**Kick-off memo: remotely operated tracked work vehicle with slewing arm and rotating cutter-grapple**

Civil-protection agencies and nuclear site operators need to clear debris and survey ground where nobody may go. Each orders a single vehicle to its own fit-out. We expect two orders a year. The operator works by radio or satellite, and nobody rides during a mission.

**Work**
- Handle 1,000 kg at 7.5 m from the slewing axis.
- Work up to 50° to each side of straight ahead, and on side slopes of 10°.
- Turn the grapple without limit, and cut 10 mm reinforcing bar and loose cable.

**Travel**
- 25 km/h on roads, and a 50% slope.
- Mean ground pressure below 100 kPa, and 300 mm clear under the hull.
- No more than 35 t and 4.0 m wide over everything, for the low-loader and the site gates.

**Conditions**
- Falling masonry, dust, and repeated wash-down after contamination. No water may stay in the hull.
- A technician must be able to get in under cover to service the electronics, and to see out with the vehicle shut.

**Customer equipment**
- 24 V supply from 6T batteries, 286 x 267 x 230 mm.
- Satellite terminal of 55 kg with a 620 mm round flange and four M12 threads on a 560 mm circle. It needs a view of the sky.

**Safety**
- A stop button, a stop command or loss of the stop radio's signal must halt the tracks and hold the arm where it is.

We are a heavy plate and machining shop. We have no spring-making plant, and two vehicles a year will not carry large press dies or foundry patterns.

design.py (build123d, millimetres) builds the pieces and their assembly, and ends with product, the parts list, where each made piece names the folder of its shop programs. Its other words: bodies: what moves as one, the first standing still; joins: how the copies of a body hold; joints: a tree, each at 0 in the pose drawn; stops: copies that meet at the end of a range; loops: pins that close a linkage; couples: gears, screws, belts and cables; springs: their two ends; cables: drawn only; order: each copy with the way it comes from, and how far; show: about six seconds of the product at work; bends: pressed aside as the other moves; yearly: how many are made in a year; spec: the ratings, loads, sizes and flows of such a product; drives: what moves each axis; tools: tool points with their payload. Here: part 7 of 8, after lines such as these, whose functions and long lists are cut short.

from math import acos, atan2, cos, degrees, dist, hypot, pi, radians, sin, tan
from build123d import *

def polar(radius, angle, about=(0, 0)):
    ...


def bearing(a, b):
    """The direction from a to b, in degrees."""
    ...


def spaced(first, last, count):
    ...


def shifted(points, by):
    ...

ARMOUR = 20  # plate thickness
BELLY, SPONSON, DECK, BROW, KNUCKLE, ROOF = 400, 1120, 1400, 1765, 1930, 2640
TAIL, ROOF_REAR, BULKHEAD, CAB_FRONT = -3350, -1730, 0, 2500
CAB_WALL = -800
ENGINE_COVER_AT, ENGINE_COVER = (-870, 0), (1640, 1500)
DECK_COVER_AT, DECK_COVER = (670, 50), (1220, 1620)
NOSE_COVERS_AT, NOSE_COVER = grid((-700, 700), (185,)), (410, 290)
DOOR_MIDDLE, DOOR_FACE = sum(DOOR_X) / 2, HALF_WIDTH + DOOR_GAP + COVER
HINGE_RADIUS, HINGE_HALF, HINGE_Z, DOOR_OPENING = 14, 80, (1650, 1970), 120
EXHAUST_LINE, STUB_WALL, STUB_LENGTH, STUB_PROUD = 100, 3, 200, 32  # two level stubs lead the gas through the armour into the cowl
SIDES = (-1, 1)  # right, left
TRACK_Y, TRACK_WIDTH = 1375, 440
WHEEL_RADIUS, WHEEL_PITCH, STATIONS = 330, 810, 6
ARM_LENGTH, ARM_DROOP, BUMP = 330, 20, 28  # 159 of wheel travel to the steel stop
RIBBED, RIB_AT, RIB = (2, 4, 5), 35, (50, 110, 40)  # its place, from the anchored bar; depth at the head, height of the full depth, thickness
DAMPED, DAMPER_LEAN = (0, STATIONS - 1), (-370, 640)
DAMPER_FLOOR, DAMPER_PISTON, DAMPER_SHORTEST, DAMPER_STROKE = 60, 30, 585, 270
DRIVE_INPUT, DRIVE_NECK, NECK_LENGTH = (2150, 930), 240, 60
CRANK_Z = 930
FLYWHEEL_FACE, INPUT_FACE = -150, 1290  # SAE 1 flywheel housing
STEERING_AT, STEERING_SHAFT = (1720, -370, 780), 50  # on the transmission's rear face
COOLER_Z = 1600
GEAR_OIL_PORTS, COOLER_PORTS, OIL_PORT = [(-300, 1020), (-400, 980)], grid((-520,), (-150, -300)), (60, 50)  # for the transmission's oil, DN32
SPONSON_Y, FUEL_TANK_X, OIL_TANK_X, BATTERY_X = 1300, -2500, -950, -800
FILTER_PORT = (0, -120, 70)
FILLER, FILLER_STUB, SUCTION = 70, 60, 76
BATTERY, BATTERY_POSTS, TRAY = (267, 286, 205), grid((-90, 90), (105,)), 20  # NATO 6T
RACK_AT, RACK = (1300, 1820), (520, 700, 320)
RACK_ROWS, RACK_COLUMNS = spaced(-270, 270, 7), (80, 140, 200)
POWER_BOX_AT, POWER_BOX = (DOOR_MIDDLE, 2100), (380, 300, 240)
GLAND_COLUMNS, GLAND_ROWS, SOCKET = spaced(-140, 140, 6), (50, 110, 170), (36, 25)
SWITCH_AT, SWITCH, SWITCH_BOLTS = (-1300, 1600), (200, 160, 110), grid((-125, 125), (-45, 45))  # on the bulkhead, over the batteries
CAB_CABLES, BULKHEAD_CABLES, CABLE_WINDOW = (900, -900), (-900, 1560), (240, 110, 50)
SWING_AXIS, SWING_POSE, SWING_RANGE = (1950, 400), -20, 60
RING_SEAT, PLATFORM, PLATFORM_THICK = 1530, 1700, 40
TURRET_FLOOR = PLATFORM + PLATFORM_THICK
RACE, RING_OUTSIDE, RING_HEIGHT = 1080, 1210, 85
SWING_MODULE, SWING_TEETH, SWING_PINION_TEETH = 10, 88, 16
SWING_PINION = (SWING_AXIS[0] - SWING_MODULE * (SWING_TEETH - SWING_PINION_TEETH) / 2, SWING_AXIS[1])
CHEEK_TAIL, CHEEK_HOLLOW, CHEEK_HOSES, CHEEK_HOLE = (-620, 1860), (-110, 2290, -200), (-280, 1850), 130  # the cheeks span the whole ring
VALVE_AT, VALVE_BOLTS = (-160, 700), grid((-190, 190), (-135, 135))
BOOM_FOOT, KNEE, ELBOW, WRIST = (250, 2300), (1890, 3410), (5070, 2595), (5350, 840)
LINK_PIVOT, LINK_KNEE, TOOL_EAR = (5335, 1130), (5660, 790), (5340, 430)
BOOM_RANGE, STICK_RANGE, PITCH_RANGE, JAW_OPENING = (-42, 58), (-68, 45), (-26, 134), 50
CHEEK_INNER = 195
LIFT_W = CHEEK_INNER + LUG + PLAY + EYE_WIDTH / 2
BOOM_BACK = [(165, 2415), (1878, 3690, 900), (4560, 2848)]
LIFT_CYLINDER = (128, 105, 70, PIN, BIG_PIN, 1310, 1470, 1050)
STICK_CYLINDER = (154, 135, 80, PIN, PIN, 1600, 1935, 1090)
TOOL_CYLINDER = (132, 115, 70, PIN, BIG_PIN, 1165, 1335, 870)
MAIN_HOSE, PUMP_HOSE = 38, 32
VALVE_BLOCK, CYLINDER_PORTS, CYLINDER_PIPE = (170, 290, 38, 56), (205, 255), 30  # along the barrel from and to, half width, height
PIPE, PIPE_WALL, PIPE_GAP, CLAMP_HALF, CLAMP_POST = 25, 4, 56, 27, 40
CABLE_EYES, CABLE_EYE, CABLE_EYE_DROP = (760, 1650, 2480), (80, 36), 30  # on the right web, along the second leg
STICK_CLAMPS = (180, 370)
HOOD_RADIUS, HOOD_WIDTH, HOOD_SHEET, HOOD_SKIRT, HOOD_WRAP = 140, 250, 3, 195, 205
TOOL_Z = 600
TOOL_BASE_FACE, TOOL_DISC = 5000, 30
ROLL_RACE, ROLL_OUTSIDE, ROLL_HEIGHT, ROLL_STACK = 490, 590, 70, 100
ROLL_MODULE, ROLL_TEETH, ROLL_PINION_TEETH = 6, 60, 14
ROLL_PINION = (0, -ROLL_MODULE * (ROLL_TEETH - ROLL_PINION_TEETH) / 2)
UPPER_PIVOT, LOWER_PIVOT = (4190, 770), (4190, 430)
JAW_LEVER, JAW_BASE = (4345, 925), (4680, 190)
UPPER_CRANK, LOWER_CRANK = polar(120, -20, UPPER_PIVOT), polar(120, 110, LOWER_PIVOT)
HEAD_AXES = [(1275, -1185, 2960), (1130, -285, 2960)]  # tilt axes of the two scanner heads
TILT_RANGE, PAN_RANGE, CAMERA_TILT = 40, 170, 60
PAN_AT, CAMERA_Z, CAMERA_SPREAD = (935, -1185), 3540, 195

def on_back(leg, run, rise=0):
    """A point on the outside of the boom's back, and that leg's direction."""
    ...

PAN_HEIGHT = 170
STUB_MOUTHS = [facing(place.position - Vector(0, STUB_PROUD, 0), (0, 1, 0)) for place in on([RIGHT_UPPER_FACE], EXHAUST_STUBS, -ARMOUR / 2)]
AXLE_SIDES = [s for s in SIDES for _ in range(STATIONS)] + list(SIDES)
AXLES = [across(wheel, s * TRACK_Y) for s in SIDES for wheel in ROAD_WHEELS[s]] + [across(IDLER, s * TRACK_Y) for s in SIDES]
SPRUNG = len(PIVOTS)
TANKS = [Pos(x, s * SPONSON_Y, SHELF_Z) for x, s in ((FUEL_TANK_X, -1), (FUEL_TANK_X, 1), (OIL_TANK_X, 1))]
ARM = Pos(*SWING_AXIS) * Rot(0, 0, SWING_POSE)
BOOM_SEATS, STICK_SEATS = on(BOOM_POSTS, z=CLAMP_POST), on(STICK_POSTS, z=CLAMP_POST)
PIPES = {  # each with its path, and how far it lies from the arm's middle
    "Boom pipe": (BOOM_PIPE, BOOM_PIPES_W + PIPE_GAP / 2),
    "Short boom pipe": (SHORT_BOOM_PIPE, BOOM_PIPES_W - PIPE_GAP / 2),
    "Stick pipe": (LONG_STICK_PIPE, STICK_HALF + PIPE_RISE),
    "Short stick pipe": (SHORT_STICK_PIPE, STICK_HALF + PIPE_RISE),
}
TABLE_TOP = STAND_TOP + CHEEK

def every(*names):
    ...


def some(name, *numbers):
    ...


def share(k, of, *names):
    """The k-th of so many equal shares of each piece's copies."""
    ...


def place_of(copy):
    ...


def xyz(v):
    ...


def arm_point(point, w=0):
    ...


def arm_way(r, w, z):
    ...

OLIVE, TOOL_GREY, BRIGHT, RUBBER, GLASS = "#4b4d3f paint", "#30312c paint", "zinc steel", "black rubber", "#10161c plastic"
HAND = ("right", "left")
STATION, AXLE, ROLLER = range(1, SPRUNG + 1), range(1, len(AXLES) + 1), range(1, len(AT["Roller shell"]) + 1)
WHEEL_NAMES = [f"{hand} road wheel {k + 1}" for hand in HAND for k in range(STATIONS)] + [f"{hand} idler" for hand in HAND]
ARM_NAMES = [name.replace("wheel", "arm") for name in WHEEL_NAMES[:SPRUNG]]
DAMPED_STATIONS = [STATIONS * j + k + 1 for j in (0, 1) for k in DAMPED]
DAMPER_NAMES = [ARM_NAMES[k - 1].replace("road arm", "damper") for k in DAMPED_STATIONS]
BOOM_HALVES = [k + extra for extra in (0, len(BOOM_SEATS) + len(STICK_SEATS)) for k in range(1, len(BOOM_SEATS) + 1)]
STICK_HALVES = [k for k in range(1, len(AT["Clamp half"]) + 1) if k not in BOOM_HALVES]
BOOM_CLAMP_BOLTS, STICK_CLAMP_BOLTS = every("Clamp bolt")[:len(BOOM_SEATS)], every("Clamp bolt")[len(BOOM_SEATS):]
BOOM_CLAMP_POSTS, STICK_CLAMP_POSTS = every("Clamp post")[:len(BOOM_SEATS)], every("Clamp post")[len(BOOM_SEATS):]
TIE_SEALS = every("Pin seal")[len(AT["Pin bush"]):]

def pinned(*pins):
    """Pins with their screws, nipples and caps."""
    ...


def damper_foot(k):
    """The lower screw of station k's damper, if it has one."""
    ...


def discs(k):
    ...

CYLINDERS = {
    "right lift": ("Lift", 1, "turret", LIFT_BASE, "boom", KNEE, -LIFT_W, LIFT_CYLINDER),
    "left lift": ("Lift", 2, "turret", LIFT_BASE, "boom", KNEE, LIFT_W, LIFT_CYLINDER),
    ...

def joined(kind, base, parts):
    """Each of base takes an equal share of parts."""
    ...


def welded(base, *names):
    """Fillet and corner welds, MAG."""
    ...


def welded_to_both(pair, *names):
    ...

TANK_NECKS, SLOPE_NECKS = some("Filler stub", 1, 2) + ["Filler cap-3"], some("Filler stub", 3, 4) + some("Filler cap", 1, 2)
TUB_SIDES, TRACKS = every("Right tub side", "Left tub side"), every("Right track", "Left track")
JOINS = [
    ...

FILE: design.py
    *[join for name in ("Horn guard", "Dozer boss", "Bump stop", "Buffer bracket", "Tension block", "Sponson front", "Arm housing", "Bar anchor", "Tub rib", "Damper boss", "Idler housing") for join in joined("weld", TUB_SIDES, every(name))],
    *welded("Bar anchor", "Arm housing"),
    *joined("weld", some("Bar anchor", *(first + k for first in (1, STATIONS + 1) for k in RIBBED)), every("Tub rib")),
    *welded("Bump stop", "Buffer bracket"),
    *joined("weld", every("Right sponson", "Left sponson"), every("Bump stop")),
    *welded("Turret frame", "Right girder", "Left girder", "Deck"),
    *welded("Right girder", "Recess back", "Deck"),
    *welded("Left girder", "Nose plate", "Deck"),
    *welded("Idler beam", "Idler housing"),
    *welded("Idler crank", "Crank shaft", "Idler spindle"),  # pressed in, then welded at both faces
    *welded("Right sponson", "Right tub side", "Right side", "Tail plate", "Sponson front-1", "Battery tray"),
    *welded("Left sponson", "Left tub side", "Left side", "Tail plate", "Sponson front-2"),
    *welded("Nose plate", "Tow eye", "Nose box", "Recess frame", "Deck"),
    *welded("Nose box", "Nose box end"),
    *welded("Recess frame", "Recess back"),
    *welded("Deck", "Bulkhead", "Right side", "Left side", "Cab wall", "Cab front", "Pedestal", "Swing stop"),
    *welded("Right side", "Tail plate", "Right upper side", "Cab front", "Cab corner", "Port ring", "Side boss", "Heat shield", "Mudguard-1", "Door hinge"),
    *welded("Left side", "Tail plate", "Left upper side", "Mudguard-2"),
    *welded("Roof", "Right upper side", "Left upper side", "Rear slope", "Bulkhead", "Cab wall", "Cab corner", "Mast plinth", "Roof cheek", "Sensor shelf"),
    *welded("Rear slope", "Tail plate", "Right upper side", "Left upper side"),
    *welded("Glacis", "Cab front", "Cab wall", "Cab corner", "Visor cheek"),
    *welded("Right upper side", "Cab corner", "Exhaust cowl", "Exhaust stub", "Drip rail"),
    *welded("Cab door", "Grab rail", "Door latch", "Hinge leaf-1", "Hinge packer"),
    *welded("Hinge packer", "Hinge leaf-2"),
    *welded("Tail plate", "Tail bracket", "Aerial bracket"),
    *welded("Pedestal", "Ring seat"),
    *welded_to_both("Visor cheek", "Visor roof", "Visor face"),
    *welded("Visor cheek-1", "Visor boss"),
    *welded("Visor face", "Visor pad"),
    *welded_to_both("Lamp gusset", "Cab front", "Lamp apron", "Lamp shelf-1"),
    *welded_to_both("Lamp stand", "Mudguard-2", "Lamp shelf-2"),
    *welded("Lamp shelf", "Lamp guard"),
    *welded("Shelf gusset", "Cab wall", "Sensor shelf"),
    *welded_to_both("Shelf cheek", "Sensor shelf", "Scanner table"),
    *welded("Camera table", "Roof cheek"),
    *joined("weld", every("Mast plinth") * 2, every("Mast leg")),
    *welded("Mast table", "Mast leg"),
    *welded("Road arm", "Trunnion"),  # the spline takes the torque, the welds at both faces the bending
    *welded("Road arm", "Spindle"),  # pressed in, then welded
    *welded("Sprocket drum", "Drum web", "Drum flange"),
    *welded("Tank shell", "Tank floor", "Tank end", "Tank port end", "Hatch ring"),
    *joined("weld", every("Tank shell"), TANK_NECKS),
    *welded("Rear slope", *SLOPE_NECKS),
    *welded("Tank floor", "Tank end", "Tank port end"),
    *welded("Tank side", "Tank shell", "Tank floor", "Tank end", "Tank port end"),
    *welded("Tank port end", "Tank outlet", "Tank socket", "Drain boss"),
    *joined("weld", some("Tank outlet", 1, 2) + every("Tank socket"), every("Outlet reducer", "Port reducer")),
    *welded("Platform", "Platform seat", "Ring guard", "Stop lug", "Turret cheek", "Cheek tie", "Rear tie", "Lift lug", "Valve box end", "Driver box back", "Driver box front", "Scanner post"),
    *welded("Driver box wall", "Platform", "Driver box back", "Driver box front"),
    *welded_to_both("Turret cheek", "Cheek tie", "Rear tie"),
    *welded("Valve hood", "Hood lip"),
    *welded("Post scanner bracket", "Scanner hood-2"),
    *welded("Stick scanner bracket", "Scanner stub", "Scanner hood-1"),
    *welded("Scanner hood", "Hood end"),
    *welded_to_both("Boom web", "Boom back", "Boom belly", "Foot boss", "Knee boss", "Boom end", "Lug bearer"),
    *welded("Boom web-2", "Boom baffle"),
    *welded("Boom web", "Boom fork"),
    *welded("Boom fork", "Fork ring"),
    *welded("Boom web-1", "Boom pad", "Cable eye"),
    *welded("Boom back", "Boom lug", "Lug bearer", *BOOM_CLAMP_POSTS),
    *welded_to_both("Stick web", "Stick front", "Stick back", "Elbow boss", "Wrist boss-1", "Pivot boss-1"),
    *welded("Stick front", "Stick lug", "Stick duct"),
    *welded("Stick web-1", "Scanner stub"),
    *joined("weld", every("Stick web"), STICK_CLAMP_POSTS),
    *welded_to_both("H link plate", "Wrist boss-2", "H link web"),
    *welded("H link plate", "Link boss"),
    *welded("Tool disc", "Tool ear", "Tool drum"),
    *welded_to_both("Frame plate", "Rotor plate", "Frame tie", "Frame bridge"),
    *welded_to_both("Spacer boss", "Frame bridge"),
    *welded("Frame plate", "Spacer boss"),
    *welded_to_both("Jaw lever", "Pivot boss-2", "Upper jaw tube", "Blade carrier"),
    *welded("Upper jaw tube", "Tine", "Upper tube cap"),
    *welded("Lower jaw tube", "Lower tube cap"),
    *welded_to_both("Lower jaw plate", "Pivot boss-3", "Lower jaw tube"),
    *welded("Pivot boss-3", "Jaw crank"),
    *welded("Lower jaw plate", "Blade seat"),
    *joined("press", every("Arm housing"), every("Trunnion bush")),
    *joined("press", every("Foot boss", "Elbow boss"), every("Boom bush")[:4]),
    *joined("press", ["Wrist boss-1", "Pivot boss-1", "Wrist boss-2"], every("Pin bush")[:6]),
    *joined("press", every("Link boss"), every("Boom bush")[4:]),
    *joined("press", some("Pivot boss", 2, 3), every("Pin bush")[6:]),
    *joined("press", every("Jaw tie rod"), every("Tie rod bush")),

    *joined("press", every("Jaw tie rod"), TIE_SEALS),
    *joined("press", every("Trunnion bush")[::2] + every("Boom bush", "Pin bush"), every("Trunnion seal", "Boom seal", "Pin seal")[:-len(TIE_SEALS)]),
    *joined("press", every("Wheel hub"), every("Bearing cup")),
    *joined("snap", every("Wheel hub"), every("Hub circlip")),
    *joined("press", every("Ring seat", "Platform"), every("Ring dowel")),
    *joined("press", every("Platform seat"), some("Ring dowel", 3, 4)),
    *joined("press", TUB_SIDES + every("Deck"), every("Drive dowel")),
    *joined("press", every("Ring guard"), every("Guard plug")),
    *joined("press", every("Deck", "Bulkhead"), every("Window grommet")),
    *joined("crimp", every(*PIPES), every("Hose end")),  # cutting rings
    *joined("clamp", some("Clamp half", *BOOM_HALVES[:2] * 2, *STICK_HALVES[:len(STICK_SEATS):len(STICK_CLAMPS)] * 2), every(*PIPES)),
    *joined("clamp", every("Exhaust stub"), every("Exhaust clamp")),
    *joined("press", every("Side cover"), every("Blanking plug")),
    *joined("press", every("Case lid"), every("Cable grommet")),
    *joined("press", every("Cab front", "Deck", "Tail plate", "Rear slope", "Rear slope", "Tail plate", "Cab wall", "Roof", "Roof"), every("Hull grommet", "Wide grommet")),
    *joined("glue", every("Wheel disc"), every("Tyre")),  # hot bonded
    *joined("overmould", every("Pad backing"), every("Track pad")),
    *joined("glue", every("Periscope"), every("Periscope glass")),  # bedded in polyurethane
    *joined("glue", every("Visor face"), every("Visor glass")),
    *joined("glue", every("Cab door"), every("Door seal")),
]


# ------------------------------------------------------------------------ Joints
def hinge(name, base, moves, at, axis, limits=None, **more):
    return {"name": name, "type": "hinge", "on": base, "moves": moves, "at": list(at), "axis": list(axis), **({"range": list(limits)} if limits else {}), **more}


def stroke(base, end, sizes):
    """From the piston on the barrel's floor to the piston on its stop."""
    shortest, travel = sizes[6:]
    return [shortest - dist(base, end), shortest + travel - dist(base, end)]


X, Y, Z = (1, 0, 0), (0, 1, 0), (0, 0, 1)
ACROSS, OUT = arm_way(0, -1, 0), arm_way(1, 0, 0)
SWING_ENDS = [s * SWING_RANGE - SWING_POSE for s in SIDES]
origin = lambda copy: xyz(place_of(copy).position)
JOINTS = [
    *[hinge(f"{hand} track", "hull", f"{hand} sprocket", origin(f"Drum web-{k}"), Y) for k, hand in enumerate(HAND, 1)],
    # Between 45 and 60 degrees to the right the controller keeps the boom from going below the pose drawn, for the lift cylinder to clear
    # the visor and the lamps; each range is given on its own
    hinge("swing", "hull", "turret", (*SWING_AXIS, RING_SEAT + RING_HEIGHT / 2), Z, SWING_ENDS),
    hinge("boom", "turret", "boom", arm_point(BOOM_FOOT), ACROSS, BOOM_RANGE),
    # With the tool curled, the controller stops the stick before the jaws reach the boom; each range is given on its own
    hinge("stick", "boom", "stick", arm_point(ELBOW), ACROSS, STICK_RANGE),
    hinge("tool pitch", "stick", "tool head", arm_point(WRIST), ACROSS, PITCH_RANGE),
    hinge("tool roll", "tool head", "tool frame", arm_point((TOOL_BASE_FACE - TOOL_DISC - ROLL_HEIGHT / 2, TOOL_Z)), OUT),
    hinge("jaws", "tool frame", "upper jaw", arm_point(UPPER_PIVOT), arm_way(0, 1, 0), (0, JAW_OPENING)),
    hinge("camera pan", "hull", "camera pan", (*PAN_AT, TABLE_TOP + PAN_HEIGHT - 30), Z, (-PAN_RANGE, PAN_RANGE)),
    hinge("camera tilt", "camera pan", "camera tilt", (*PAN_AT, CAMERA_Z), Y, (-CAMERA_TILT, CAMERA_TILT)),
    *[hinge(f"scanner tilt {k}", "hull", f"scanner {k}", at, Y, (-TILT_RANGE, TILT_RANGE)) for k, at in enumerate(HEAD_AXES, 1)],
    hinge("engine", "hull", "drive shaft", (FLYWHEEL_FACE - 160, 0, CRANK_Z), X),
    hinge("steering motor", "hull", "steering shaft", origin("Steering motor-1"), X),
    *[hinge(f"{hand} half shaft", "hull", f"{hand} half shaft", origin(f"Drive input-{k}"), Y) for k, hand in enumerate(HAND, 1)],
    hinge("latch", "door", "latch", origin("Door latch-1"), (0, -1, 0), (0, 90), holds_by=["Latch cam-1", "Right side-1"]),
    hinge("door", "hull", "door", origin("Door hinge-1"), Z, (0, DOOR_OPENING), after={"latch": 90}, holds_by="hand"),
    hinge("swing pinion", "hull", "swing pinion", (*SWING_PINION, DECK + 80), Z),
    hinge("roll pinion", "tool head", "roll pinion", arm_point((TOOL_BASE_FACE, TOOL_Z + ROLL_PINION[1])), OUT),
    hinge("side links", "stick", "side links", arm_point(LINK_PIVOT), ACROSS),
    hinge("H link", "side links", "H link", arm_point(LINK_KNEE), ACROSS),
    hinge("lower jaw", "tool frame", "lower jaw", arm_point(LOWER_PIVOT), ACROSS),
    hinge("tie rod", "upper jaw", "tie rod", arm_point(UPPER_CRANK), ACROSS),
    *[hinge(f"{name} barrel", base, f"{name} barrel", arm_point(foot, w), ACROSS) for name, (_, _, base, foot, _, _, w, _) in CYLINDERS.items()],
    *[{"name": f"{name} rod", "type": "slide", "on": f"{name} barrel", "moves": f"{name} rod", "at": arm_point(polar(sizes[5] - 40, bearing(foot, end), foot), w),
       "axis": arm_way(end[0] - foot[0], 0, end[1] - foot[1]), "range": stroke(foot, end, sizes)} for name, (_, _, _, foot, _, end, w, sizes) in CYLINDERS.items()],
    # As drawn each arm stands at ride height on its wound-up torsion bar. Unloaded it drops until the track or its damper holds it; that travel is left out
    *[hinge(ARM_NAMES[k - 1], "hull", ARM_NAMES[k - 1], origin(f"Arm housing-{k}"), Y, (0, BUMP), holds_by="load") for k in STATION],
    *[hinge(f"{name} barrel", "hull", f"{name} barrel", origin(f"Damper barrel-{j}"), Y) for j, name in enumerate(DAMPER_NAMES, 1)],
    *[{"name": f"{name} rod", "type": "slide", "on": f"{name} barrel", "moves": f"{name} rod", "at": xyz((place_of(f"Damper barrel-{j}") * Pos(0, 0, DAMPER_FLOOR + DAMPER_STROKE + 60)).position),
       "axis": xyz(-Vector(DAMPER_LEAN[0], 0, DAMPER_LEAN[1]).normalized()), "range": [DAMPER_SHORTEST + run - hypot(*DAMPER_LEAN) for run in (0, DAMPER_STROKE)]} for j, name in enumerate(DAMPER_NAMES, 1)],
    *[hinge(WHEEL_NAMES[k - 1], ARM_NAMES[k - 1] if k <= SPRUNG else "hull", WHEEL_NAMES[k - 1], origin(f"Wheel hub-{k}"), Y) for k in AXLE],
    *[hinge(f"roller {k}", "hull", f"roller {k}", xyz((place_of(f"Roller shell-{k}") * Pos(0, 0, 240)).position), Y) for k in ROLLER],
]
LOOPS = [
    {"between": ["H link", "tool head"], "at": arm_point(TOOL_EAR), "axis": ACROSS},
    {"between": ["tie rod", "lower jaw"], "at": arm_point(LOWER_CRANK), "axis": ACROSS},
    *[{"between": [f"{name} rod", ARM_NAMES[k - 1]], "at": origin(f"Damper rod-{j}"), "axis": list(Y)} for j, (name, k) in enumerate(zip(DAMPER_NAMES, DAMPED_STATIONS), 1)],
    *[{"between": [f"{name} rod", moved], "at": arm_point(end, w), "axis": ACROSS} for name, (_, _, _, _, moved, end, w, _) in CYLINDERS.items()],
]
COUPLES = [
    {"follows": "swing pinion", "drive": "swing", "ratio": SWING_TEETH / SWING_PINION_TEETH, "between": ["Swing pinion-1", "Slewing inner ring-1"]},
    {"follows": "roll pinion", "drive": "tool roll", "ratio": ROLL_TEETH / ROLL_PINION_TEETH, "between": ["Roll pinion-1", "Roll inner ring-1"]},
    *[{"follows": wheel, "drive": f"{hand} track", "between": [rim, f"Sprocket ring-{2 * k}"], "belt": TRACKS[k - 1]}
      for k, hand in enumerate(HAND, 1) for wheel, rim in zip(WHEEL_NAMES, (discs(j)[-1] for j in AXLE)) if wheel.startswith(hand)],
    *[{"follows": f"roller {j}", "drive": f"{hand} track", "between": [f"Roller shell-{j}", f"Sprocket ring-{2 * k}"], "belt": TRACKS[k - 1]}
      for k, hand in enumerate(HAND, 1) for j in ROLLER[(k - 1) * len(ROLLER) // 2:k * len(ROLLER) // 2]],
]
# Cylinder torques are at 320 bar (rated) and 350 bar (peak), on the levers as drawn, in the direction that lifts or grips.
# At the worst end of its stroke the boom has 211 kNm for 145 of weight and payload, the stick 83 for 69, the tool 31 for 29.
# A port relief holds the stick's push to 250 bar. The pumps give one axis at a time its full speed.
# The brake of a cylinder is its holding or check valve
DRIVES = [
    # The tracks are the two sides of the transmission's steering differential, which holds their brakes; half shafts and final drives lead on to the sprockets.
    # The diesel (1830 Nm) turns both alike through the gears; the steering motor (1070 Nm, 64:1 to the sprockets) turns one against the other.
    # Their torque is that of the lowest gear and their speed, 30 km/h, that of the highest
    {"joint": "right track", "by": ["Engine-1", "Flywheel-1"], "with": "left track", "rated": 30000, "peak": 45000, "speed": 1620, "brake": True},
    {"joint": "left track", "by": ["Steering motor-1", "Steering shaft-1"], "with": "right track", "rated": 30000, "peak": 45000, "speed": 1620, "brake": True},
    # The swing lifts the loaded arm at full reach, 248 kNm, across a slope of 7.6 degrees. On steeper ground the controller, which knows the tilt and the pose,
    # limits the reach to what the drive lifts: 190 kNm at 10 degrees, 127 at 15. The lug and its two stops end the swing if the arm overruns.
    {"joint": "swing", "by": ["Swing drive-1", "Swing pinion-1"], "rated": 33000, "peak": 40000, "speed": 25, "brake": True},
    # The two lift cylinders work together; the right one is named, with the torque of both
    {"joint": "boom", "by": ["Lift barrel-1", "Lift rod-1"], "rated": 370000, "peak": 410000, "speed": 18, "brake": True},
    {"joint": "stick", "by": ["Stick barrel-1", "Stick rod-1"], "rated": 185000, "peak": 205000, "speed": 25, "brake": True},
    {"joint": "tool pitch", "by": ["Tool barrel-1", "Tool rod-1"], "rated": 52000, "peak": 57000, "speed": 50, "brake": True},
    # The payload on the tip of an open jaw asks 5.7 kNm of the roll.
    {"joint": "tool roll", "by": ["Roll motor-1", "Roll pinion-1"], "rated": 6200, "peak": 6900, "speed": 90, "brake": True},
    # The tie rod hands half of this torque to the lower jaw.
    {"joint": "jaws", "by": ["Jaw barrel-1", "Jaw rod-1"], "rated": 80000, "peak": 87000, "speed": 25, "brake": True},
    {"joint": "camera pan", "by": ["Pan base-1", "Pan housing-1"], "rated": 30, "peak": 50, "speed": 45, "brake": True},
    {"joint": "camera tilt", "by": ["Pan housing-1", "Camera shaft-1"], "rated": 30, "peak": 50, "speed": 45, "brake": True},
    *[{"joint": f"scanner tilt {k}", "by": [f"Tilt servo-{k}", f"Tilt shaft-{k}"], "rated": 30, "peak": 54, "speed": 60, "brake": True} for k in (1, 2)],
]


# ------------------------------------------------------------------------ Order of assembly
def named(what):
    return every(what) if isinstance(what, str) else what


def own_z(copy, sign=1):
    return xyz(Plane(place_of(copy)).z_dir * sign)


def put(what, way=1, travel=300):
    """One step for each direction; a way of 1 or -1 is along each copy's own z."""
    steps = {}
    for copy in named(what):
        steps.setdefault(tuple(own_z(copy, way) if way in (1, -1) else way), []).append(copy)
    return [{"put": copies, "from": list(direction), "travel": travel} for direction, copies in steps.items()]


def put_all(way, travel, *whats):
    return [step for what in whats for step in put(what, way, travel)]


def from_sides(what, right=(0, -1, 0), travel=400):
    """The first half comes from the right, the second from the left."""
    half = len(named(what)) // 2
    return put(named(what)[:half], right, travel) + put(named(what)[half:], [-c for c in right], travel)


def behind_the_roller(bolt, axle):
    aside_by = (0, 0, -130) if place_of(bolt).position.X > place_of(axle).position.X + 1 else (-220, 0, 0)
    return along([bolt], [50 * c for c in own_z(bolt)], aside_by, [800 * c for c in own_z(bolt)])


def along(copies, *path):
    return [{"put": copies, "path": [list(move) for move in path]}]


def aside(name, *steps):
    """A group that is built on the bench; its first step only names its first copy."""
    return [{"group": name, "steps": [{"put": [steps[0]]}, *(step for more in steps[1:] for step in more)]}]


def screws(*whats, travel=130):
    return put_all(1, travel, *whats)


def pins_in(*pins):
    kind = lambda name: [copy for copy in pinned(*pins) if copy.startswith(name)]
    return [step for pin in pins for step in put([pin], 1, 180 if pin.startswith("Eye") else 480)] + put_all(1, 40, kind("Pin screw"), kind("Pin nipple"), kind(("Pin cap-", "Knuckle cap")), kind("Pin cap bolt"), kind("Pin cap screw"))


def through_hatch(what, clear, height):
    """One by one: off their seats, to a free height, under the nearest hatch and out."""
    steps = []
    for copy in named(what):
        off = Vector(own_z(copy)) * clear
        x, y, z = place_of(copy).position + off
        hatch = ENGINE_COVER_AT[0] if x < BULKHEAD else DECK_COVER_AT[0]
        steps += along([copy], *(xyz(move) for move in (off, (0, 0, height - z), (0, HATCH_LANE - y, 0), (hatch - x, 0, 0), LIFT_OUT)))
    return steps


def beside_the_shaft(what):
    places = {bolt: place_of(bolt).position for bolt in every(what)}
    return [step for bolt, at in places.items() for step in along([bolt], [50 * c for c in own_z(bolt)], xyz((0, 3 * at.Y, 0)), (DECK_COVER_AT[0] - at.X, 0, 0), LIFT_OUT)]


def between_the_flanges(bolts):
    """Off their seats, and straight away from the half shaft."""
    axis = lambda at: Vector(DRIVE_INPUT[0], at.Y, DRIVE_INPUT[1])
    return [step for bolt in bolts for at in [place_of(bolt).position] for step in along([bolt], [45 * c for c in own_z(bolt)], xyz((at - axis(at)) * 9))]


def through_the_nose(bolt):
    """Off its seat, round the half shaft to the nose cover's height, and out."""
    off, s = Vector(own_z(bolt)) * 50, SIDES[place_of(bolt).position.Y > 0]
    x, y, z = place_of(bolt).position + off
    return along([bolt], *(xyz(move) for move in (off, (DRIVE_INPUT[0] - x + (200 if x > DRIVE_INPUT[0] else -200), 0, 0), (0, 0, 660 - z), (0, s * NOSE_COVERS_AT[1][0] - y, 0), (1500, 0, 0))))


def bushes_in(size, *numbers):
    return put(some(f"{size} bush", *numbers)) + put(some(f"{size} seal", *numbers))


def damper_on(k):
    return [step for j, station in enumerate(DAMPED_STATIONS, 1) if station == k for step in unit(f"Damper barrel-{j}", f"Damper rod-{j}", way=own_z(damper_foot(k)[0])) + screws(damper_foot(k))]


def pads_on(k):
    """Each pad comes on its backing. Its bolts pass over the guide horn, and go in from the wheels' side."""
    pads = [step for backing, pad in zip(share(k, 2, "Pad backing"), share(k, 2, "Track pad"))
            for step in aside(pad.lower(), backing, put([pad], 1, 30)) + put([f"@{pad.lower()}"], own_z(pad), 60)]
    return pads + [step for bolts in put(share(k, 2, "Shoe bolt")) for step in along(bolts["put"], [130 * c for c in bolts["from"]], (0, TRACK_WIDTH, 0))]


def one_by_one(what, travel):
    return [step for copy in named(what) for step in put([copy], 1, travel)]


def unit(*copies, way, travel=600):
    return [{"put": list(copies), "from": list(way), "travel": travel}]


BACK, DOWN, RIGHT, FAR, IN = (-1, 0, 0), (0, 0, -1), (0, -1, 0), arm_way(0, 1, 0), arm_way(-1, 0, 0)
UNDER_HOOD = arm_way(tan(radians(HOOD_WRAP - 180) / 2), 0, -1)
JAW_WAY = arm_way(JAW_LEVER[0] - JAW_BASE[0], 0, JAW_LEVER[1] - JAW_BASE[1])
outboard = lambda k: (0, AXLE_SIDES[k - 1], 0)
LIFT_OUT, HATCH_LANE, DOOR_OUT = (0, 0, 2500), 300, (0, -1200, 0)

HULL_STEPS = [
    {"put": ["Hull floor-1"]},
    *put_all(Z, 400, "Bar anchor", "Cross beam"), *from_sides(TUB_SIDES), *put_all(Z, 600, "Tension beam", "Idler beam"), *put_all(1, 500, "Arm housing", "Idler housing", "Damper boss"), *put_all(Z, 600, "Tub rib"),
    *aside("nose", "Nose plate-1", put_all(-1, 200, "Recess frame", "Recess back"), put("Nose box", X), from_sides("Nose box end")), *put(["@nose"], X, 800),
    *put_all(X, 600, "Step bar", "Tow eye"), *put("Right sponson", RIGHT, 700), *put("Left sponson", Y, 700), *put("Battery tray"), *put("Tail plate", BACK), *put("Bulkhead", Z, 2400),
    *put_all(Z, 1400, "Turret frame", "Right girder", "Left girder"),
    *from_sides("Sponson front", travel=700), *put("Deck", Z, 1400), *put("Right side", RIGHT), *put("Left side", Y), *put("Cab wall", Z, 1400), *put("Cab front", X, 600),
    *put("Heat shield", Z), *put("Right upper side", 1), *put_all(RIGHT, 300, "Exhaust stub", "Drip rail"), *put("Exhaust cowl"), *put("Left upper side", -1), *put_all(1, 500, "Glacis", "Cab corner"),
    *aside("rear slope", "Rear slope-1", put(SLOPE_NECKS)), *put(["@rear slope"], own_z("Rear slope-1"), 500), *put("Roof", 1, 500),
    *put("Dozer boss"), *from_sides("Bump stop", travel=700), *from_sides("Buffer bracket", travel=700), *from_sides("Tension block", travel=700), *put_all(X, 600, "Horn guard", "Mudguard"), *put_all(1, 300, "Port ring", "Side boss"),
    *put_all(Z, 1400, "Pedestal", "Ring seat", "Swing stop", "Mast plinth", "Mast leg", "Mast table", "Roof cheek", "Camera table"),
    *put_all(Y, 800, "Shelf gusset", "Sensor shelf"), *put_all(Z, 800, "Shelf cheek", "Scanner table"),
    *put_all(X, 900, "Visor cheek", "Visor face", "Visor roof", "Lamp gusset", "Lamp apron"), *put_all(1, 60, "Visor boss", "Visor pad"), *put("Lamp stand", Z, 600), *put_all(X, 600, "Lamp shelf", "Lamp guard"),
    *put_all(BACK, 300, "Tail bracket", "Aerial bracket"), *put("Drain valve", 1, 60),
]
RUNNING_GEAR_STEPS = [
    *put(every("Trunnion bush")[::2], 1, 100), *put("Trunnion seal", 1, 100), *through_hatch(every("Trunnion bush")[1::2], 80, 950), *put(every("Housing nipple")[:SPRUNG], 1, 20),
    *[step for k, hand in enumerate(HAND, 1) for step in aside(f"{hand} crank", f"Idler crank-{k}", put(some("Crank shaft", k), -1, 200), put(some("Idler spindle", k), 1, 200))
      + put([f"@{hand} crank"], outboard(SPRUNG + k), 1000)],
    *put(every("Crank lock bolt") + every("Housing nipple")[SPRUNG:], 1, 500), *put("Tension nut", 1, 40), *put("Tension screw", 1, 245),
    *[step for k in STATION for step in aside(f"arm {k}", f"Road arm-{k}", put(some("Trunnion", k), 1, 400), put(some("Spindle", k), 1, 400), damper_on(k)) + put([f"@arm {k}"], outboard(k), 900)],
    # Each bar goes in with the hull on stands and its arm hanging low by the wind-up; the arms are drawn at ride height throughout
    *through_hatch("Trunnion nut", 60, 950), *put("Torsion bar", 1, 2700), *put("Bar cap", 1, 500), *screws("Bar cap screw"), *put("Bump buffer", 1, 30),
    *screws(share(1, 2, "Damper screw"), travel=600), *put("Wheel hub", 1, 400),
    *[step for k in AXLE for step in unit(*share(k, len(AXLES), "Bearing cone", "Bearing cup"), way=outboard(k))], *put_all(1, 300, "Hub circlip", "Spindle nut"),
    *[step for j, disc in enumerate(every("Wheel disc"), 1) for step in aside(f"wheel {j}", disc, put(some("Tyre", j))) + put([f"@wheel {j}"], outboard((j + 1) // 2), 500)],
    *[step for j in (1, 2, 3, 4) for step in put(some("Idler disc", j), outboard(SPRUNG + (j + 1) // 2), 500)],
    *put("Hub cap", 1, 400), *screws("Wheel bolt"),
    *[step for k in ROLLER for step in unit(f"Roller axle-{k}", f"Roller shell-{k}", way=own_z(f"Roller axle-{k}"), travel=700)],
    *[step for k in ROLLER for bolt in share(k, len(ROLLER), "Roller bolt") for step in behind_the_roller(bolt, f"Roller axle-{k}")],
]
INSIDE_STEPS = [
    *[step for k in (1, 2, 3) for step in aside(f"tank {k}", f"Tank floor-{k}", put(share(k, 3, "Tank end"), Z, 700), put(share(k, 3, "Tank port end"), Z, 700), put(share(k, 3, "Tank side"), Z, 700),
                                                put(share(k, 3, "Tank shell"), Z, 700), put(share(k, 3, "Tank outlet", "Tank socket", "Drain boss", "Hatch ring")),
                                                put(every("Outlet reducer")[k - 1:k] + every("Port reducer")[k - 1:k]), put([TANK_NECKS[k - 1]]),
                                                put(every("Tank hatch", "Return filter")[k - 1:k], 1, 500), screws(share(k, 3, "Hatch bolt", "Drain plug"), travel=60))
      + along([f"@tank {k}"], (0, 0, 5), (0, -TANKS[k - 1].position.Y, 0), (ENGINE_COVER_AT[0] - TANKS[k - 1].position.X, 0, 0), LIFT_OUT)], *through_hatch("Tank bolt", 40, 1900),
    *along(every("Battery"), (0, 0, 25), (0, SPONSON_Y, 0), LIFT_OUT), *along(every("Battery strap"), (0, 0, 260), (0, SPONSON_Y, 0), LIFT_OUT), *through_hatch("Strap bolt", 40, 1500),
    *through_hatch("Battery switch", 100, 1900), *through_hatch("Switch bolt", 160, 1900),
    *along(every("Cooler"), (2200, 0, 0), LIFT_OUT), *through_hatch("Cooler bolt", 400, 1900), *through_hatch("Exhaust clamp", 80, 2050),
    {"group": "transmission", "steps": [{"put": every("Transmission", "Input flange", "Output flange")}, {"put": every("Steering motor", "Steering shaft"), "from": [-1, 0, 0], "travel": 500}, *screws("Steering bolt", travel=60)]},
    *along(["@transmission"], (0, 0, 5), (DECK_COVER_AT[0] - 1810, 0, 0), (0, 0, 900), (0, 2500, 0)),
    *[step for bolt in share(2, 2, "Foot bolt") for step in along([bolt], (0, 0, 60), (DECK_COVER_AT[0] - place_of(bolt).position.X, 0, 0), LIFT_OUT)],
    *along(every("Cardan shaft"), (-1440, 0, 0), LIFT_OUT), *beside_the_shaft("Input bolt"),
    *[{"group": "power unit", "steps": [{"put": every("Engine", "Flywheel")}, *put("Pump", 1, 40), *screws("Pump bolt", travel=50)]}], *along(["@power unit"], (-20, 0, 0), LIFT_OUT),
    *put(share(1, 2, "Foot bolt"), 1, 60), *beside_the_shaft("Flywheel bolt"),
    *along(["Hull grommet-1"], (DOOR_MIDDLE - CAB_FRONT, 0, 0), DOOR_OUT), *put(every("Hull grommet", "Wide grommet", "Window grommet")[1:], 1, 28),
    *along(every("Control rack"), (0, -20, 60), (DOOR_MIDDLE - RACK_AT[0], 0, 0), DOOR_OUT), *along(every("Power box"), DOOR_OUT),
    *[step for bolt in every("Rack bolt") for step in along([bolt], (0, -400, 0), (DOOR_MIDDLE - place_of(bolt).position.X, 0, 0), DOOR_OUT)],
]
TRACK_STEPS = [
    *put("Drive dowel", 1, 40),
    *[step for k, (hand, case) in enumerate(zip(HAND, every("Final drive", "Left final drive")), 1) for step in
      [{"group": f"{hand} final drive", "steps": [{"put": [case, *share(k, 2, "Drive flange", "Drive input")]}, *put(some("Half shaft", k), -1, 40), *between_the_flanges(share(k, 2, "Half shaft bolt"))]}]
      + put([f"@{hand} final drive"], outboard(SPRUNG + k), 1200)], *screws("Drive bolt"),
    *[step for bolt in every("Output bolt") for step in through_the_nose(bolt)], *put("Nose cover"), *screws("Nose cover bolt", travel=60),
    *[step for k, hand in enumerate(HAND, 1) for step in
      aside(f"{hand} sprocket", f"Sprocket drum-{k}", put(some("Drum web", k)), *(put(some(name, 2 * k - j), 1 - 2 * j) for name in ("Drum flange", "Sprocket ring") for j in (0, 1)), screws(share(k, 2, "Ring bolt")))
      + put([f"@{hand} sprocket"], (0, SIDES[k - 1], 0), 600)], *screws("Drum bolt", travel=300),
    # Each track comes open, is drawn round its wheels and closed with its last two connectors; it is drawn closed
    *[step for k, hand in enumerate(HAND, 1) for step in aside(f"{hand} track", TRACKS[k - 1], pads_on(k))], {"put": [f"@{hand} track" for hand in HAND], "in_place": "wound"},
]
TURRET_STEPS = [
    *unit("Swing drive-1", "Swing pinion-1", way=Z, travel=2500), *screws("Swing drive bolt", travel=200),
    *put(some("Ring dowel", 1, 2), 1, 100), *unit("Slewing outer ring-1", "Slewing inner ring-1", way=Z, travel=2200), *screws("Outer ring bolt", travel=200),
    *aside("turret", "Platform-1", put_all(DOWN, 300, "Platform seat", "Ring guard", "Stop lug", some("Ring dowel", 3, 4)), put("Guard plug", 1, 40),
           put_all(Z, 1000, "Turret cheek", "Cheek tie", "Rear tie", "Lift lug", "Valve box end", "Driver box back", "Driver box front", "Driver box wall", "Scanner post")),
    *put(["@turret"], Z, 2000), *screws("Inner ring bolt"),
    *put("Main valve", Z, 1000), *[step for bolt in every("Valve bolt") for step in along([bolt], (0, 0, 60), [c * 55 for c in arm_way(0, (ARM.inverse() * place_of(bolt)).position.Y - VALVE_AT[1], 0)], LIFT_OUT)],
    *put("Driver case", Z, 800), *screws("Sealing washer", "Case screw", "Board spacer", "Valve driver board", "Board screw", "Lid seal", travel=100),
    *aside("case lid", "Case lid-1", put("Cable grommet", 1, 30)), *put(["@case lid"], OUT, 100), *screws("Lid screw"),
    *aside("valve hood", "Valve hood-1", put("Hood lip")), *put_all(Z, 900, ["@valve hood"], "Driver hood"), *screws("Hood bolt", travel=40),
    *aside("post scanner", "Post scanner bracket-1", put(["Scanner hood-2"]), put(["Hood end-2"]), put(["Range scanner-2"], UNDER_HOOD, 400), screws(share(2, 2, "Scanner screw"))),
    *put(["@post scanner"], Z, 900), *one_by_one("Post bolt", 30),
]
ARM_STEPS = [
    *aside("boom", "Boom web-2", put_all(ACROSS, 600, "Foot boss", "Knee boss", "Boom baffle", "Lug bearer", "Boom belly", "Boom back", "Boom end", ["Boom web-1"], "Boom pad", "Cable eye"),
           from_sides("Boom fork", ACROSS), from_sides("Fork ring", ACROSS), put("Boom lug", Z), put(BOOM_CLAMP_POSTS), bushes_in("Boom", 1, 2),
           put(some("Clamp half", *BOOM_HALVES[:len(BOOM_SEATS)])), put(every("Boom pipe", "Short boom pipe"), Z), put(some("Clamp half", *BOOM_HALVES[len(BOOM_SEATS):]), -1), screws(BOOM_CLAMP_BOLTS), put(share(1, 2, "Hose end"), 1, 40),
           put_all(1, 300, "Work lamp", "Boom camera"), screws("Pad bolt", travel=30)), *put(["@boom"], Z, 1500), *pins_in("Boom pin-1"),
    *[step for k in (1, 2) for step in unit(f"Lift barrel-{k}", f"Lift rod-{k}", way=OUT, travel=200)], *pins_in("Eye pin-1", "Eye pin-2"),
    *put("Knee pin", FAR, 800), *put("Knee cap"), *screws("Knee cap bolt", "Knee lock bolt"),
    *aside("stick", "Stick web-2", put_all(ACROSS, 500, "Elbow boss", ["Wrist boss-1", "Pivot boss-1"], "Stick front", "Stick back"), put("Stick lug", Z, 700), put(["Stick web-1"], ACROSS),
           put("Stick duct", OUT), put_all(ACROSS, 400, "Scanner stub", "Stick scanner bracket", ["Scanner hood-1"], ["Hood end-1"]), bushes_in("Boom", 3, 4), bushes_in("Pin", 1, 2, 3, 4),
           put(STICK_CLAMP_POSTS), put(some("Clamp half", *STICK_HALVES[:len(STICK_SEATS)])), from_sides("Stick pipe", ACROSS), from_sides("Short stick pipe", ACROSS),
           put(some("Clamp half", *STICK_HALVES[len(STICK_SEATS):]), -1), screws(STICK_CLAMP_BOLTS), put(share(2, 2, "Hose end"), 1, 40),
           put(["Range scanner-1"], UNDER_HOOD, 400), screws(share(1, 2, "Scanner screw"))), *put(["@stick"], OUT, 1500), *pins_in("Boom pin-2"),
    *unit("Stick barrel-1", "Stick rod-1", way=Z), *pins_in("Eye pin-3", "Head pin-1"),
]
TOOL_STEPS = [
    *aside("jaws", "Pivot boss-2", from_sides("Jaw lever", ACROSS), put("Blade carrier", DOWN), put("Upper jaw tube", ACROSS, 700), from_sides("Tine", ACROSS), put("Upper tube cap"), bushes_in("Pin", 7, 8),
           put_all(DOWN, 200, "Blade shim", "Upper blade"), screws("Upper blade screw", travel=60),
           aside("tie rod", "Jaw tie rod-1", put("Tie rod bush"), put(TIE_SEALS)), put(["@tie rod"], DOWN, 500), pins_in("Eye pin-6"),
           aside("lower jaw", "Pivot boss-3", from_sides("Jaw crank", ACROSS), from_sides("Lower jaw plate", ACROSS), put("Blade seat", DOWN), put("Lower jaw tube", ACROSS, 500), bushes_in("Pin", 9, 10),
                 put("Lower tube cap"), put("Blade", Z), screws("Blade bolt")),
           put(["@lower jaw"], DOWN, 600), pins_in("Crank pin-1")),
    *aside("frame", "Rotor plate-1", put_all(IN, 900, "Frame plate", "Frame tie"), put_all([-c for c in JAW_WAY], 300, "Spacer boss", "Frame bridge")),
    *aside("tool", "Tool disc-1", put("Tool ear", OUT), screws("Ear union", "Union nut", travel=60), put("Tool drum", IN), unit("Roll outer ring-1", "Roll inner ring-1", way=IN), screws("Roll outer bolt", travel=250),
           unit("Roll motor-1", "Roll pinion-1", way=OUT), unit("Union stem-1", "Union sleeve-1", way=OUT, travel=700), screws("Roll motor bolt", "Union bolt", travel=50),
           put(["@frame"], IN, 500), screws("Roll inner bolt"), unit("Jaw barrel-1", "Jaw rod-1", way=JAW_WAY, travel=1000), pins_in("Link pin-4"),
           put(["@jaws"], IN, 600), put(share(1, 2, "Jaw shim"), Z, 400), put(share(2, 2, "Jaw shim"), DOWN, 400), pins_in("Link pin-2", "Link pin-3", "Eye pin-5")), *put(["@tool"], IN, 500), *pins_in("Tool pin-1"),
    *aside("H link", "Wrist boss-2", from_sides("H link plate", ACROSS), put("H link web", arm_way(1, 0, -1)), from_sides("Link boss", ACROSS), bushes_in("Pin", 5, 6), bushes_in("Boom", 5, 6)),
    *put(["@H link"], OUT, 500), *pins_in("Tool pin-2"), *unit("Tool barrel-1", "Tool rod-1", way=OUT), *pins_in("Eye pin-4"), *from_sides("Side link", ACROSS), *pins_in("Link pin-1", "Knuckle pin-1"),
]
FITTING_STEPS = [
    *[step for k in (1, 2) for step in unit(*share(k, 2, "Periscope", "Periscope glass"), way=Z)], *one_by_one("Periscope bolt", 40), *put("Visor glass"),
    *put("Scanner head", X, 400), *[step for k in (1, 2) for step in unit(f"Tilt servo-{k}", f"Tilt shaft-{k}", way=RIGHT, travel=200)], *put("Stub axle", 1, 100),
    *unit("Pan base-1", "Pan housing-1", "Camera shaft-1", way=Z), *put("Cone scanner"), *one_by_one("Servo screw", 30),
    *[step for k, s in enumerate(SIDES, 1) for step in unit(f"Camera-{k}", f"Camera lens-{k}", way=(0, s, 0))], *screws("Camera screw"),
    *put("Beacon", 1, 40), *put("Radome", 1, 600), *screws("Radome bolt", travel=40),
    *along(every("Marker lamp"), (0, 0, -25), (600, 0, 0)), *screws(every("Lamp nut")[-1:], travel=25), *put_all(1, 400, "Headlamp", "Indicator"), *screws(every("Lamp nut")[:-1], travel=25),
    *put_all(1, 100, "Whip aerial", "Short aerial", "Stop button"), *[step for nut in every("Aerial nut") for step in along([nut], (0, 0, -18), (0, 150, 0), LIFT_OUT)],
    *put_all(1, 200, "Mud flap", "Flap strip"), *screws("Flap bolt"), *screws("Flap nut", travel=20),
    *aside("door", "Cab door-1", put_all(RIGHT, 100, "Grab rail", "Hinge packer", every("Door latch", "Latch handle")), put_all(Y, 60, "Latch cam", "Latch nut", "Door seal")),
    *along(["@door"], (25, 0, 0), (0, -400, 0)), *[step for k in (1, 2) for step in unit(f"Door hinge-{k}", f"Hinge leaf-{k}", way=RIGHT)],
    *put_all(1, 300, "Side cover", "Plain side cover", "Tail cover", "Upper cover", "Exhaust grille", "Recess door", "Blanking plug"), *put("Engine cover", 1, 100), *put("Deck cover", 1, 100),
    *screws("Cover bolt", "Grille bolt", "Blanking bolt", travel=60), *from_sides("Rear skirt"), *screws("Skirt bolt"),
    *unit("Tail camera-1", "Tail lens-1", way=RIGHT), *screws("Tail camera screw"), *unit("Rear camera-1", "Rear lens-1", way=BACK), *screws("Rear camera bolt"),
]

# ------------------------------------------------------------------------ Hoses and cables
def in_hull(*points):
    return [("hull", Vector(point)) for point in points]


def on_arm(body, *points):
    """Points (r, w, z)."""
    return [(body, Vector(arm_point((r, z), w))) for r, w, z in points]


def on_piece(body, copy, *points):
    return [(body, (place_of(copy) * Pos(point)).position) for point in points]

def lead(d, *legs, finish=RUBBER, bend=4):
    """Straight between its corners, which are rounded to so many diameters as far as there is room."""
    bodies, points = zip(*(corner for leg in legs for corner in leg))
    ways, room = [(b - a).normalized() for a, b in zip(points, points[1:])], [(b - a).length / 2 for a, b in zip(points, points[1:])]
    room[0], room[-1] = 2 * room[0], 2 * room[-1]
    through = [(bodies[0], points[0], ways[0])]
    for k in range(1, len(points) - 1):
        setback = min(bend * d * tan(radians(ways[k - 1].get_angle(ways[k])) / 2), room[k - 1], room[k])
        through += [(bodies[k], points[k] - ways[k - 1] * setback, ways[k - 1]), (bodies[k], points[k] + ways[k] * setback, ways[k])]
    through.append((bodies[-1], points[-1], ways[-1]))
    kept = [a for k, a in enumerate(through) if not k or (a[1] - through[k - 1][1]).length > 2]
    return {"d": d, "finish": finish, "through": [[body, [round(c, 1) for c in point], [round(c, 3) + 0 for c in way]] for body, point, way in kept]}


def hose(*legs, d=PIPE):
    """It hangs in free curves."""
    return lead(d, *legs, bend=100)


def up_the_back(w, rise, *stations):
    """Along the boom, clear of its back: stations are (leg, distance along it)."""
    knee = [polar((BOOM_BACK[1][2] + rise + 2) / cos(_half_turn / 4), angle, BACK_CENTRE) for angle in spaced(*(90 + on_back(leg, 0)[1] for leg in (0, 1)), 9)[1::2]]
    points = [on_back(*station, rise)[0] for station in stations]
    if stations[0][0] != stations[-1][0]:
        points[1:1] = knee
    return on_arm("boom", *((r, w, z) for r, z in points))


def from_valve(section, port, w):
    """Out of a spool section's work port and its box, to a lane behind the boom's foot."""
    r, z, port_w = section_r(section), TURRET_FLOOR + 455 + 50 * port, VALVE_AT[1] + 90 * port - 45
    return on_arm("turret", (r, port_w, TURRET_FLOOR + 330), (r, port_w, z), (r, w, z))


def section_r(section):
    return VALVE_AT[0] + 60 * (VALVE_SECTIONS.index(section) - 3)


def to_boom(section, port, w, rise, run):
    """An arch behind the boom's foot gives it slack, as far as run along the boom's back."""
    return from_valve(section, port, w) + on_arm("turret", (section_r(section) - 25, w, 2560)) + up_the_back(w, rise, (0, 60), (0, run))


def up_the_hose_way(x, y, z, top):
    """Forward under the deck, over the transmission and up through the slewing ring, at (x, y) from its middle."""
    x, y = SWING_AXIS[0] + x, SWING_AXIS[1] + y
    return in_hull((700, y + 360, z), (x, y + 360, z), (x, y, z)) + [("turret", Vector(x, y, top))]


def to_inlet(at, z):
    """Through the left cheek, at (r, z) from the middle of its hole, to the main valve's inlet section."""
    (r, level), inlet = shifted([at], CHEEK_HOSES)[0], section_r("inlet")
    return on_arm("turret", (r, CHEEK_INNER + 130, level), (inlet, VALVE_AT[1] - 170, z), (inlet, VALVE_AT[1] - 100, z))


def feed(x, y, at, z):
    """Up the hose way at (x, y), aft between the cheeks, and on to the inlet."""
    r, level = shifted([at], CHEEK_HOSES)[0]
    return up_the_hose_way(x, y, 1305, level) + on_arm("turret", (r, polar(hypot(x, y), bearing((0, 0), (x, y)) - SWING_POSE)[1], level)) + to_inlet(at, z)


def socket(tank, port, out):
    return on_piece("hull", f"{('Tank outlet', 'Tank socket')[port]}-{tank}", (0, 0, 22), (0, 0, 30 + out))


def from_rack(row, column, x):
    """Aft out of a socket, as far as x."""
    y, z = CAB_WALL - ARMOUR - RACK_COLUMNS[column], RACK_AT[1] + RACK_ROWS[row]
    return in_hull((RACK_AT[0] - RACK[0] / 2 - SOCKET[1], y, z), (x, y, z))


def from_power_box(row, column, z):
    """Down out of a gland, as far as z."""
    x, y = POWER_BOX_AT[0] + GLAND_COLUMNS[column], CAB_WALL - ARMOUR - GLAND_ROWS[row]
    return in_hull((x, y, POWER_BOX_AT[1] - POWER_BOX[1] / 2 - SOCKET[1]), (x, y, z))


def rack_to_bay(slot, x):
    """Seven cables run aft one over the other, and through the bulkhead as far as x."""
    row, column = ((3, 0), (2, 0), (2, 1), (1, 0), (1, 1), (1, 2), (0, 2))[slot]
    y, z = BULKHEAD_CABLES[0], BULKHEAD_CABLES[1] + 95 - 16 * slot
    return from_rack(row, column, 950) + in_hull((720, y, z), (x, y, z))


def box_to_bay(row, column, x):
    """Under those, and to each side of them."""
    y, z = CAB_WALL - ARMOUR - GLAND_ROWS[row], BULKHEAD_CABLES[1] - 25 - 25 * column
    return from_power_box(row, column, z) + in_hull((x, y, z))


def box_to_deck(row, column, z):
    """Forward along the cab's floor, and down through it as far as z."""
    x, y, level = CAB_CABLES[0] - 70 + 40 * (column - 3) + 20 * row, CAB_WALL - ARMOUR - GLAND_ROWS[row], DECK + 40 + 22 * (column - 3)
    return from_power_box(row, column, level) + in_hull((x, y, level), (x, y, z))


def from_switch(y, z):
    return in_hull((BULKHEAD - SWITCH[2] / 2, SWITCH_AT[0] + y, SWITCH_AT[1] - SWITCH[1] / 2), (BULKHEAD - SWITCH[2] / 2, SWITCH_AT[0] + y, z))


def at_eye(k, run):
    return on_piece("boom", f"Cable eye-{k}", (run, 0, CABLE_EYE[1] / 2))


def post(battery, plus, rise):
    return on_piece("hull", f"Battery-{battery}", (*BATTERY_POSTS[plus], BATTERY[2] + 22), (*BATTERY_POSTS[plus], BATTERY[2] + 22 + rise))


def grommet(k, out):
    return on_piece("turret", f"Cable grommet-{k}", (0, 0, -10), (0, 0, out))


_half_turn = radians(on_back(0, 0)[1] - on_back(1, 0)[1]) / 2
BACK_CENTRE = polar(BOOM_BACK[1][2] / cos(_half_turn), (on_back(0, 0)[1] + on_back(1, 0)[1]) / 2 - 90, BOOM_BACK[1])
STICK_WALL, TOOL_WALL = STICK_CYLINDER[0] / 2, TOOL_CYLINDER[0] / 2
PORT_RISE, HOSE_RISE = 32, MAIN_HOSE / 2 + 2  # of a port over its barrel, and of a hose over the boom's back
LIFT_PORTS = -LIFT_CYLINDER[0] / 2 - PORT_RISE
VALVE_SECTIONS = ("inlet", "swing", "tool", "stick", "jaws", "roll", "lift")
RED, BRAID = "#a3201a rubber", "stainless steel"
# Hose ends inside the hull and at the cylinders, pilot lines, the motors' case drains and the lines to the cooler's fan are left out
HOSES = [
    # Fuel, coolant and exhaust
    *[lead(16, socket(k, port, 90 + 40 * port), in_hull((40 * port - 1740, s * (150 + 60 * port), 1216 + 410 * port), (40 * port - 1740, s * (150 + 60 * port), 950), (-1400, s * (150 + 60 * port), 950)))
      for k, s in enumerate(SIDES, 1) for port in (0, 1)],
    *[lead(50, in_hull((-1400, s * 60, z), (-2300, s * 60, z), (-2700, s * 500, top), (TAIL + ARMOUR + 190, s * 500, top))) for s, z, top in ((-1, 1200, 1900), (1, 750, 1300))],
    *[lead(FILLER + 6, on_piece("hull", f"Filler stub-{k}", (0, 0, FILLER_STUB), (0, 0, 250)), on_piece("hull", f"Filler stub-{k + 2}", (0, 0, 250), (0, 0, FILLER_STUB))) for k in (1, 2)],
    *[lead(EXHAUST_LINE, in_hull((-475, 55 * s, 1530), (-475, 55 * s, mouth.position.Z), (mouth.position.X, 55 * s - 200, mouth.position.Z), (mouth * Pos(0, 0, STUB_LENGTH)).position), finish=BRAID)
      for s, mouth in zip(SIDES, STUB_MOUTHS)],
    # The transmission's own pump sends 150 l/min through its core in the cooler, which takes 66 kW from it at a drop of 15 K
    *[lead(45, in_hull((STEERING_AT[0] - OIL_PORT[1], *port), (1000, *port), (300, lane, 1090), (-2300, lane, 1090), (-2800, y, COOLER_Z + z), (TAIL + ARMOUR + 190 + OIL_PORT[1], y, COOLER_Z + z)))
      for port, lane, (y, z) in zip(GEAR_OIL_PORTS, (-440, -500), COOLER_PORTS)],
    # Tank to pump, both pumps to the main valve, and back through the cooler and the filter; the pump's case drain
    lead(SUCTION, socket(3, 0, 232), in_hull((-48, 735, 1216), (-465, 785, 810), (-465, 540, 810))),
    lead(PUMP_HOSE, in_hull((-465, 490, 876), (-465, 490, 990), (300, 490, 990)), feed(15, 45, (25, -10), 1850), bend=3),
    lead(PUMP_HOSE, in_hull((-685, 480, 876), (-685, 480, 1050), (300, 480, 1050)), feed(-25, 2, (0, 38), 1900), bend=3),
    lead(40, in_hull((TAIL + ARMOUR + 190, 560, 1500), (-2500, 700, 1500), (-1800, 700, 1110), (-330, 700, 1110), (-130, 430, 1110), (300, 430, 1110)), feed(-75, -45, (-20, -25), 1795), bend=3),
    lead(40, in_hull((TAIL + ARMOUR + 190, 560, 1750), (-2500, 900, 1836)), on_piece("hull", "Return filter-1", (0, -400, FILTER_PORT[2]), FILTER_PORT), bend=3),
    lead(16, socket(3, 1, 120), in_hull((-160, 900, 1626), (-570, 760, 1000), (-570, 640, 810), (-570, 505, 810))),
    # Swing
    *[lead(20, from_valve("swing", port, 25 * port - 130), on_arm("turret", (-25 - 35 * port, 25 * port - 130, 1980), (-25 - 35 * port, 25 * port - 130, 1800)),
           in_hull((1882 - 24 * port, 286 + 36 * port, 1300 + 28 * port), (1740, 340 + 30 * port, 1300 + 28 * port), (1740, 590, 1300 + 28 * port), (1560 + 60 * port, 610 + 30 * port, 1220 + 40 * port),
                   (1560 + 60 * port, 600, 850), (1560 + 60 * port, 470, 850)), bend=3) for port in (0, 1)],
    # Lift cylinders: each feed branches to both, by a tee that is left out
    *[hose(from_valve("lift", port, w), on_arm("turret", (240, w, 1810), (790 + 75 * port, w, 1810)),
           on_piece("left lift barrel", "Lift barrel-2", (LIFT_PORTS, w - LIFT_W, z), (LIFT_PORTS, -VALVE_BLOCK[2], z)), d=MAIN_HOSE) for port, (w, z) in enumerate(zip((30, -30), CYLINDER_PORTS))],
    *[hose(on_piece("left lift barrel", "Lift barrel-2", (LIFT_PORTS, -VALVE_BLOCK[2], z)), on_piece("right lift barrel", "Lift barrel-1", (LIFT_PORTS, VALVE_BLOCK[2], z)), d=28) for z in CYLINDER_PORTS],
    # Stick cylinder
    *[hose(to_boom("stick", port, 66 * s, HOSE_RISE, 600), up_the_back(66 * s, HOSE_RISE, (0, 1500), (1, 440))[1:-2],
           on_piece("stick barrel", "Stick barrel-1", (-30, 66 * s, -400), (-20, 130 * s, -130), (0, 130 * s, 50), (0, (STICK_WALL + PORT_RISE) * s, VALVE_BLOCK[0] + 4 - 4 * s)), d=MAIN_HOSE)
      for port, s in enumerate(SIDES)],
    # Tool cylinder: between the boom's lugs, and in an arch on each side of the stick's head, which gives it slack
    *[hose(to_boom("tool", port, 25 * s, HOSE_RISE, 600), up_the_back(25 * s, HOSE_RISE, (0, 1500), (1, 1300), (1, 2520))[1:], on_arm("boom", (4460, 172 * s, 2925), (4920, 172 * s, 2900)),
           on_arm("stick", (5020, 185 * s, 3200), (5340, 185 * s, 3200)),
           on_piece("tool barrel", "Tool barrel-1", (0, (TOOL_WALL + PORT_RISE + 32) * s, 30), (0, (TOOL_WALL + PORT_RISE) * s, VALVE_BLOCK[0] + 4 - 4 * s)), d=MAIN_HOSE)
      for port, s in enumerate(SIDES)],
]
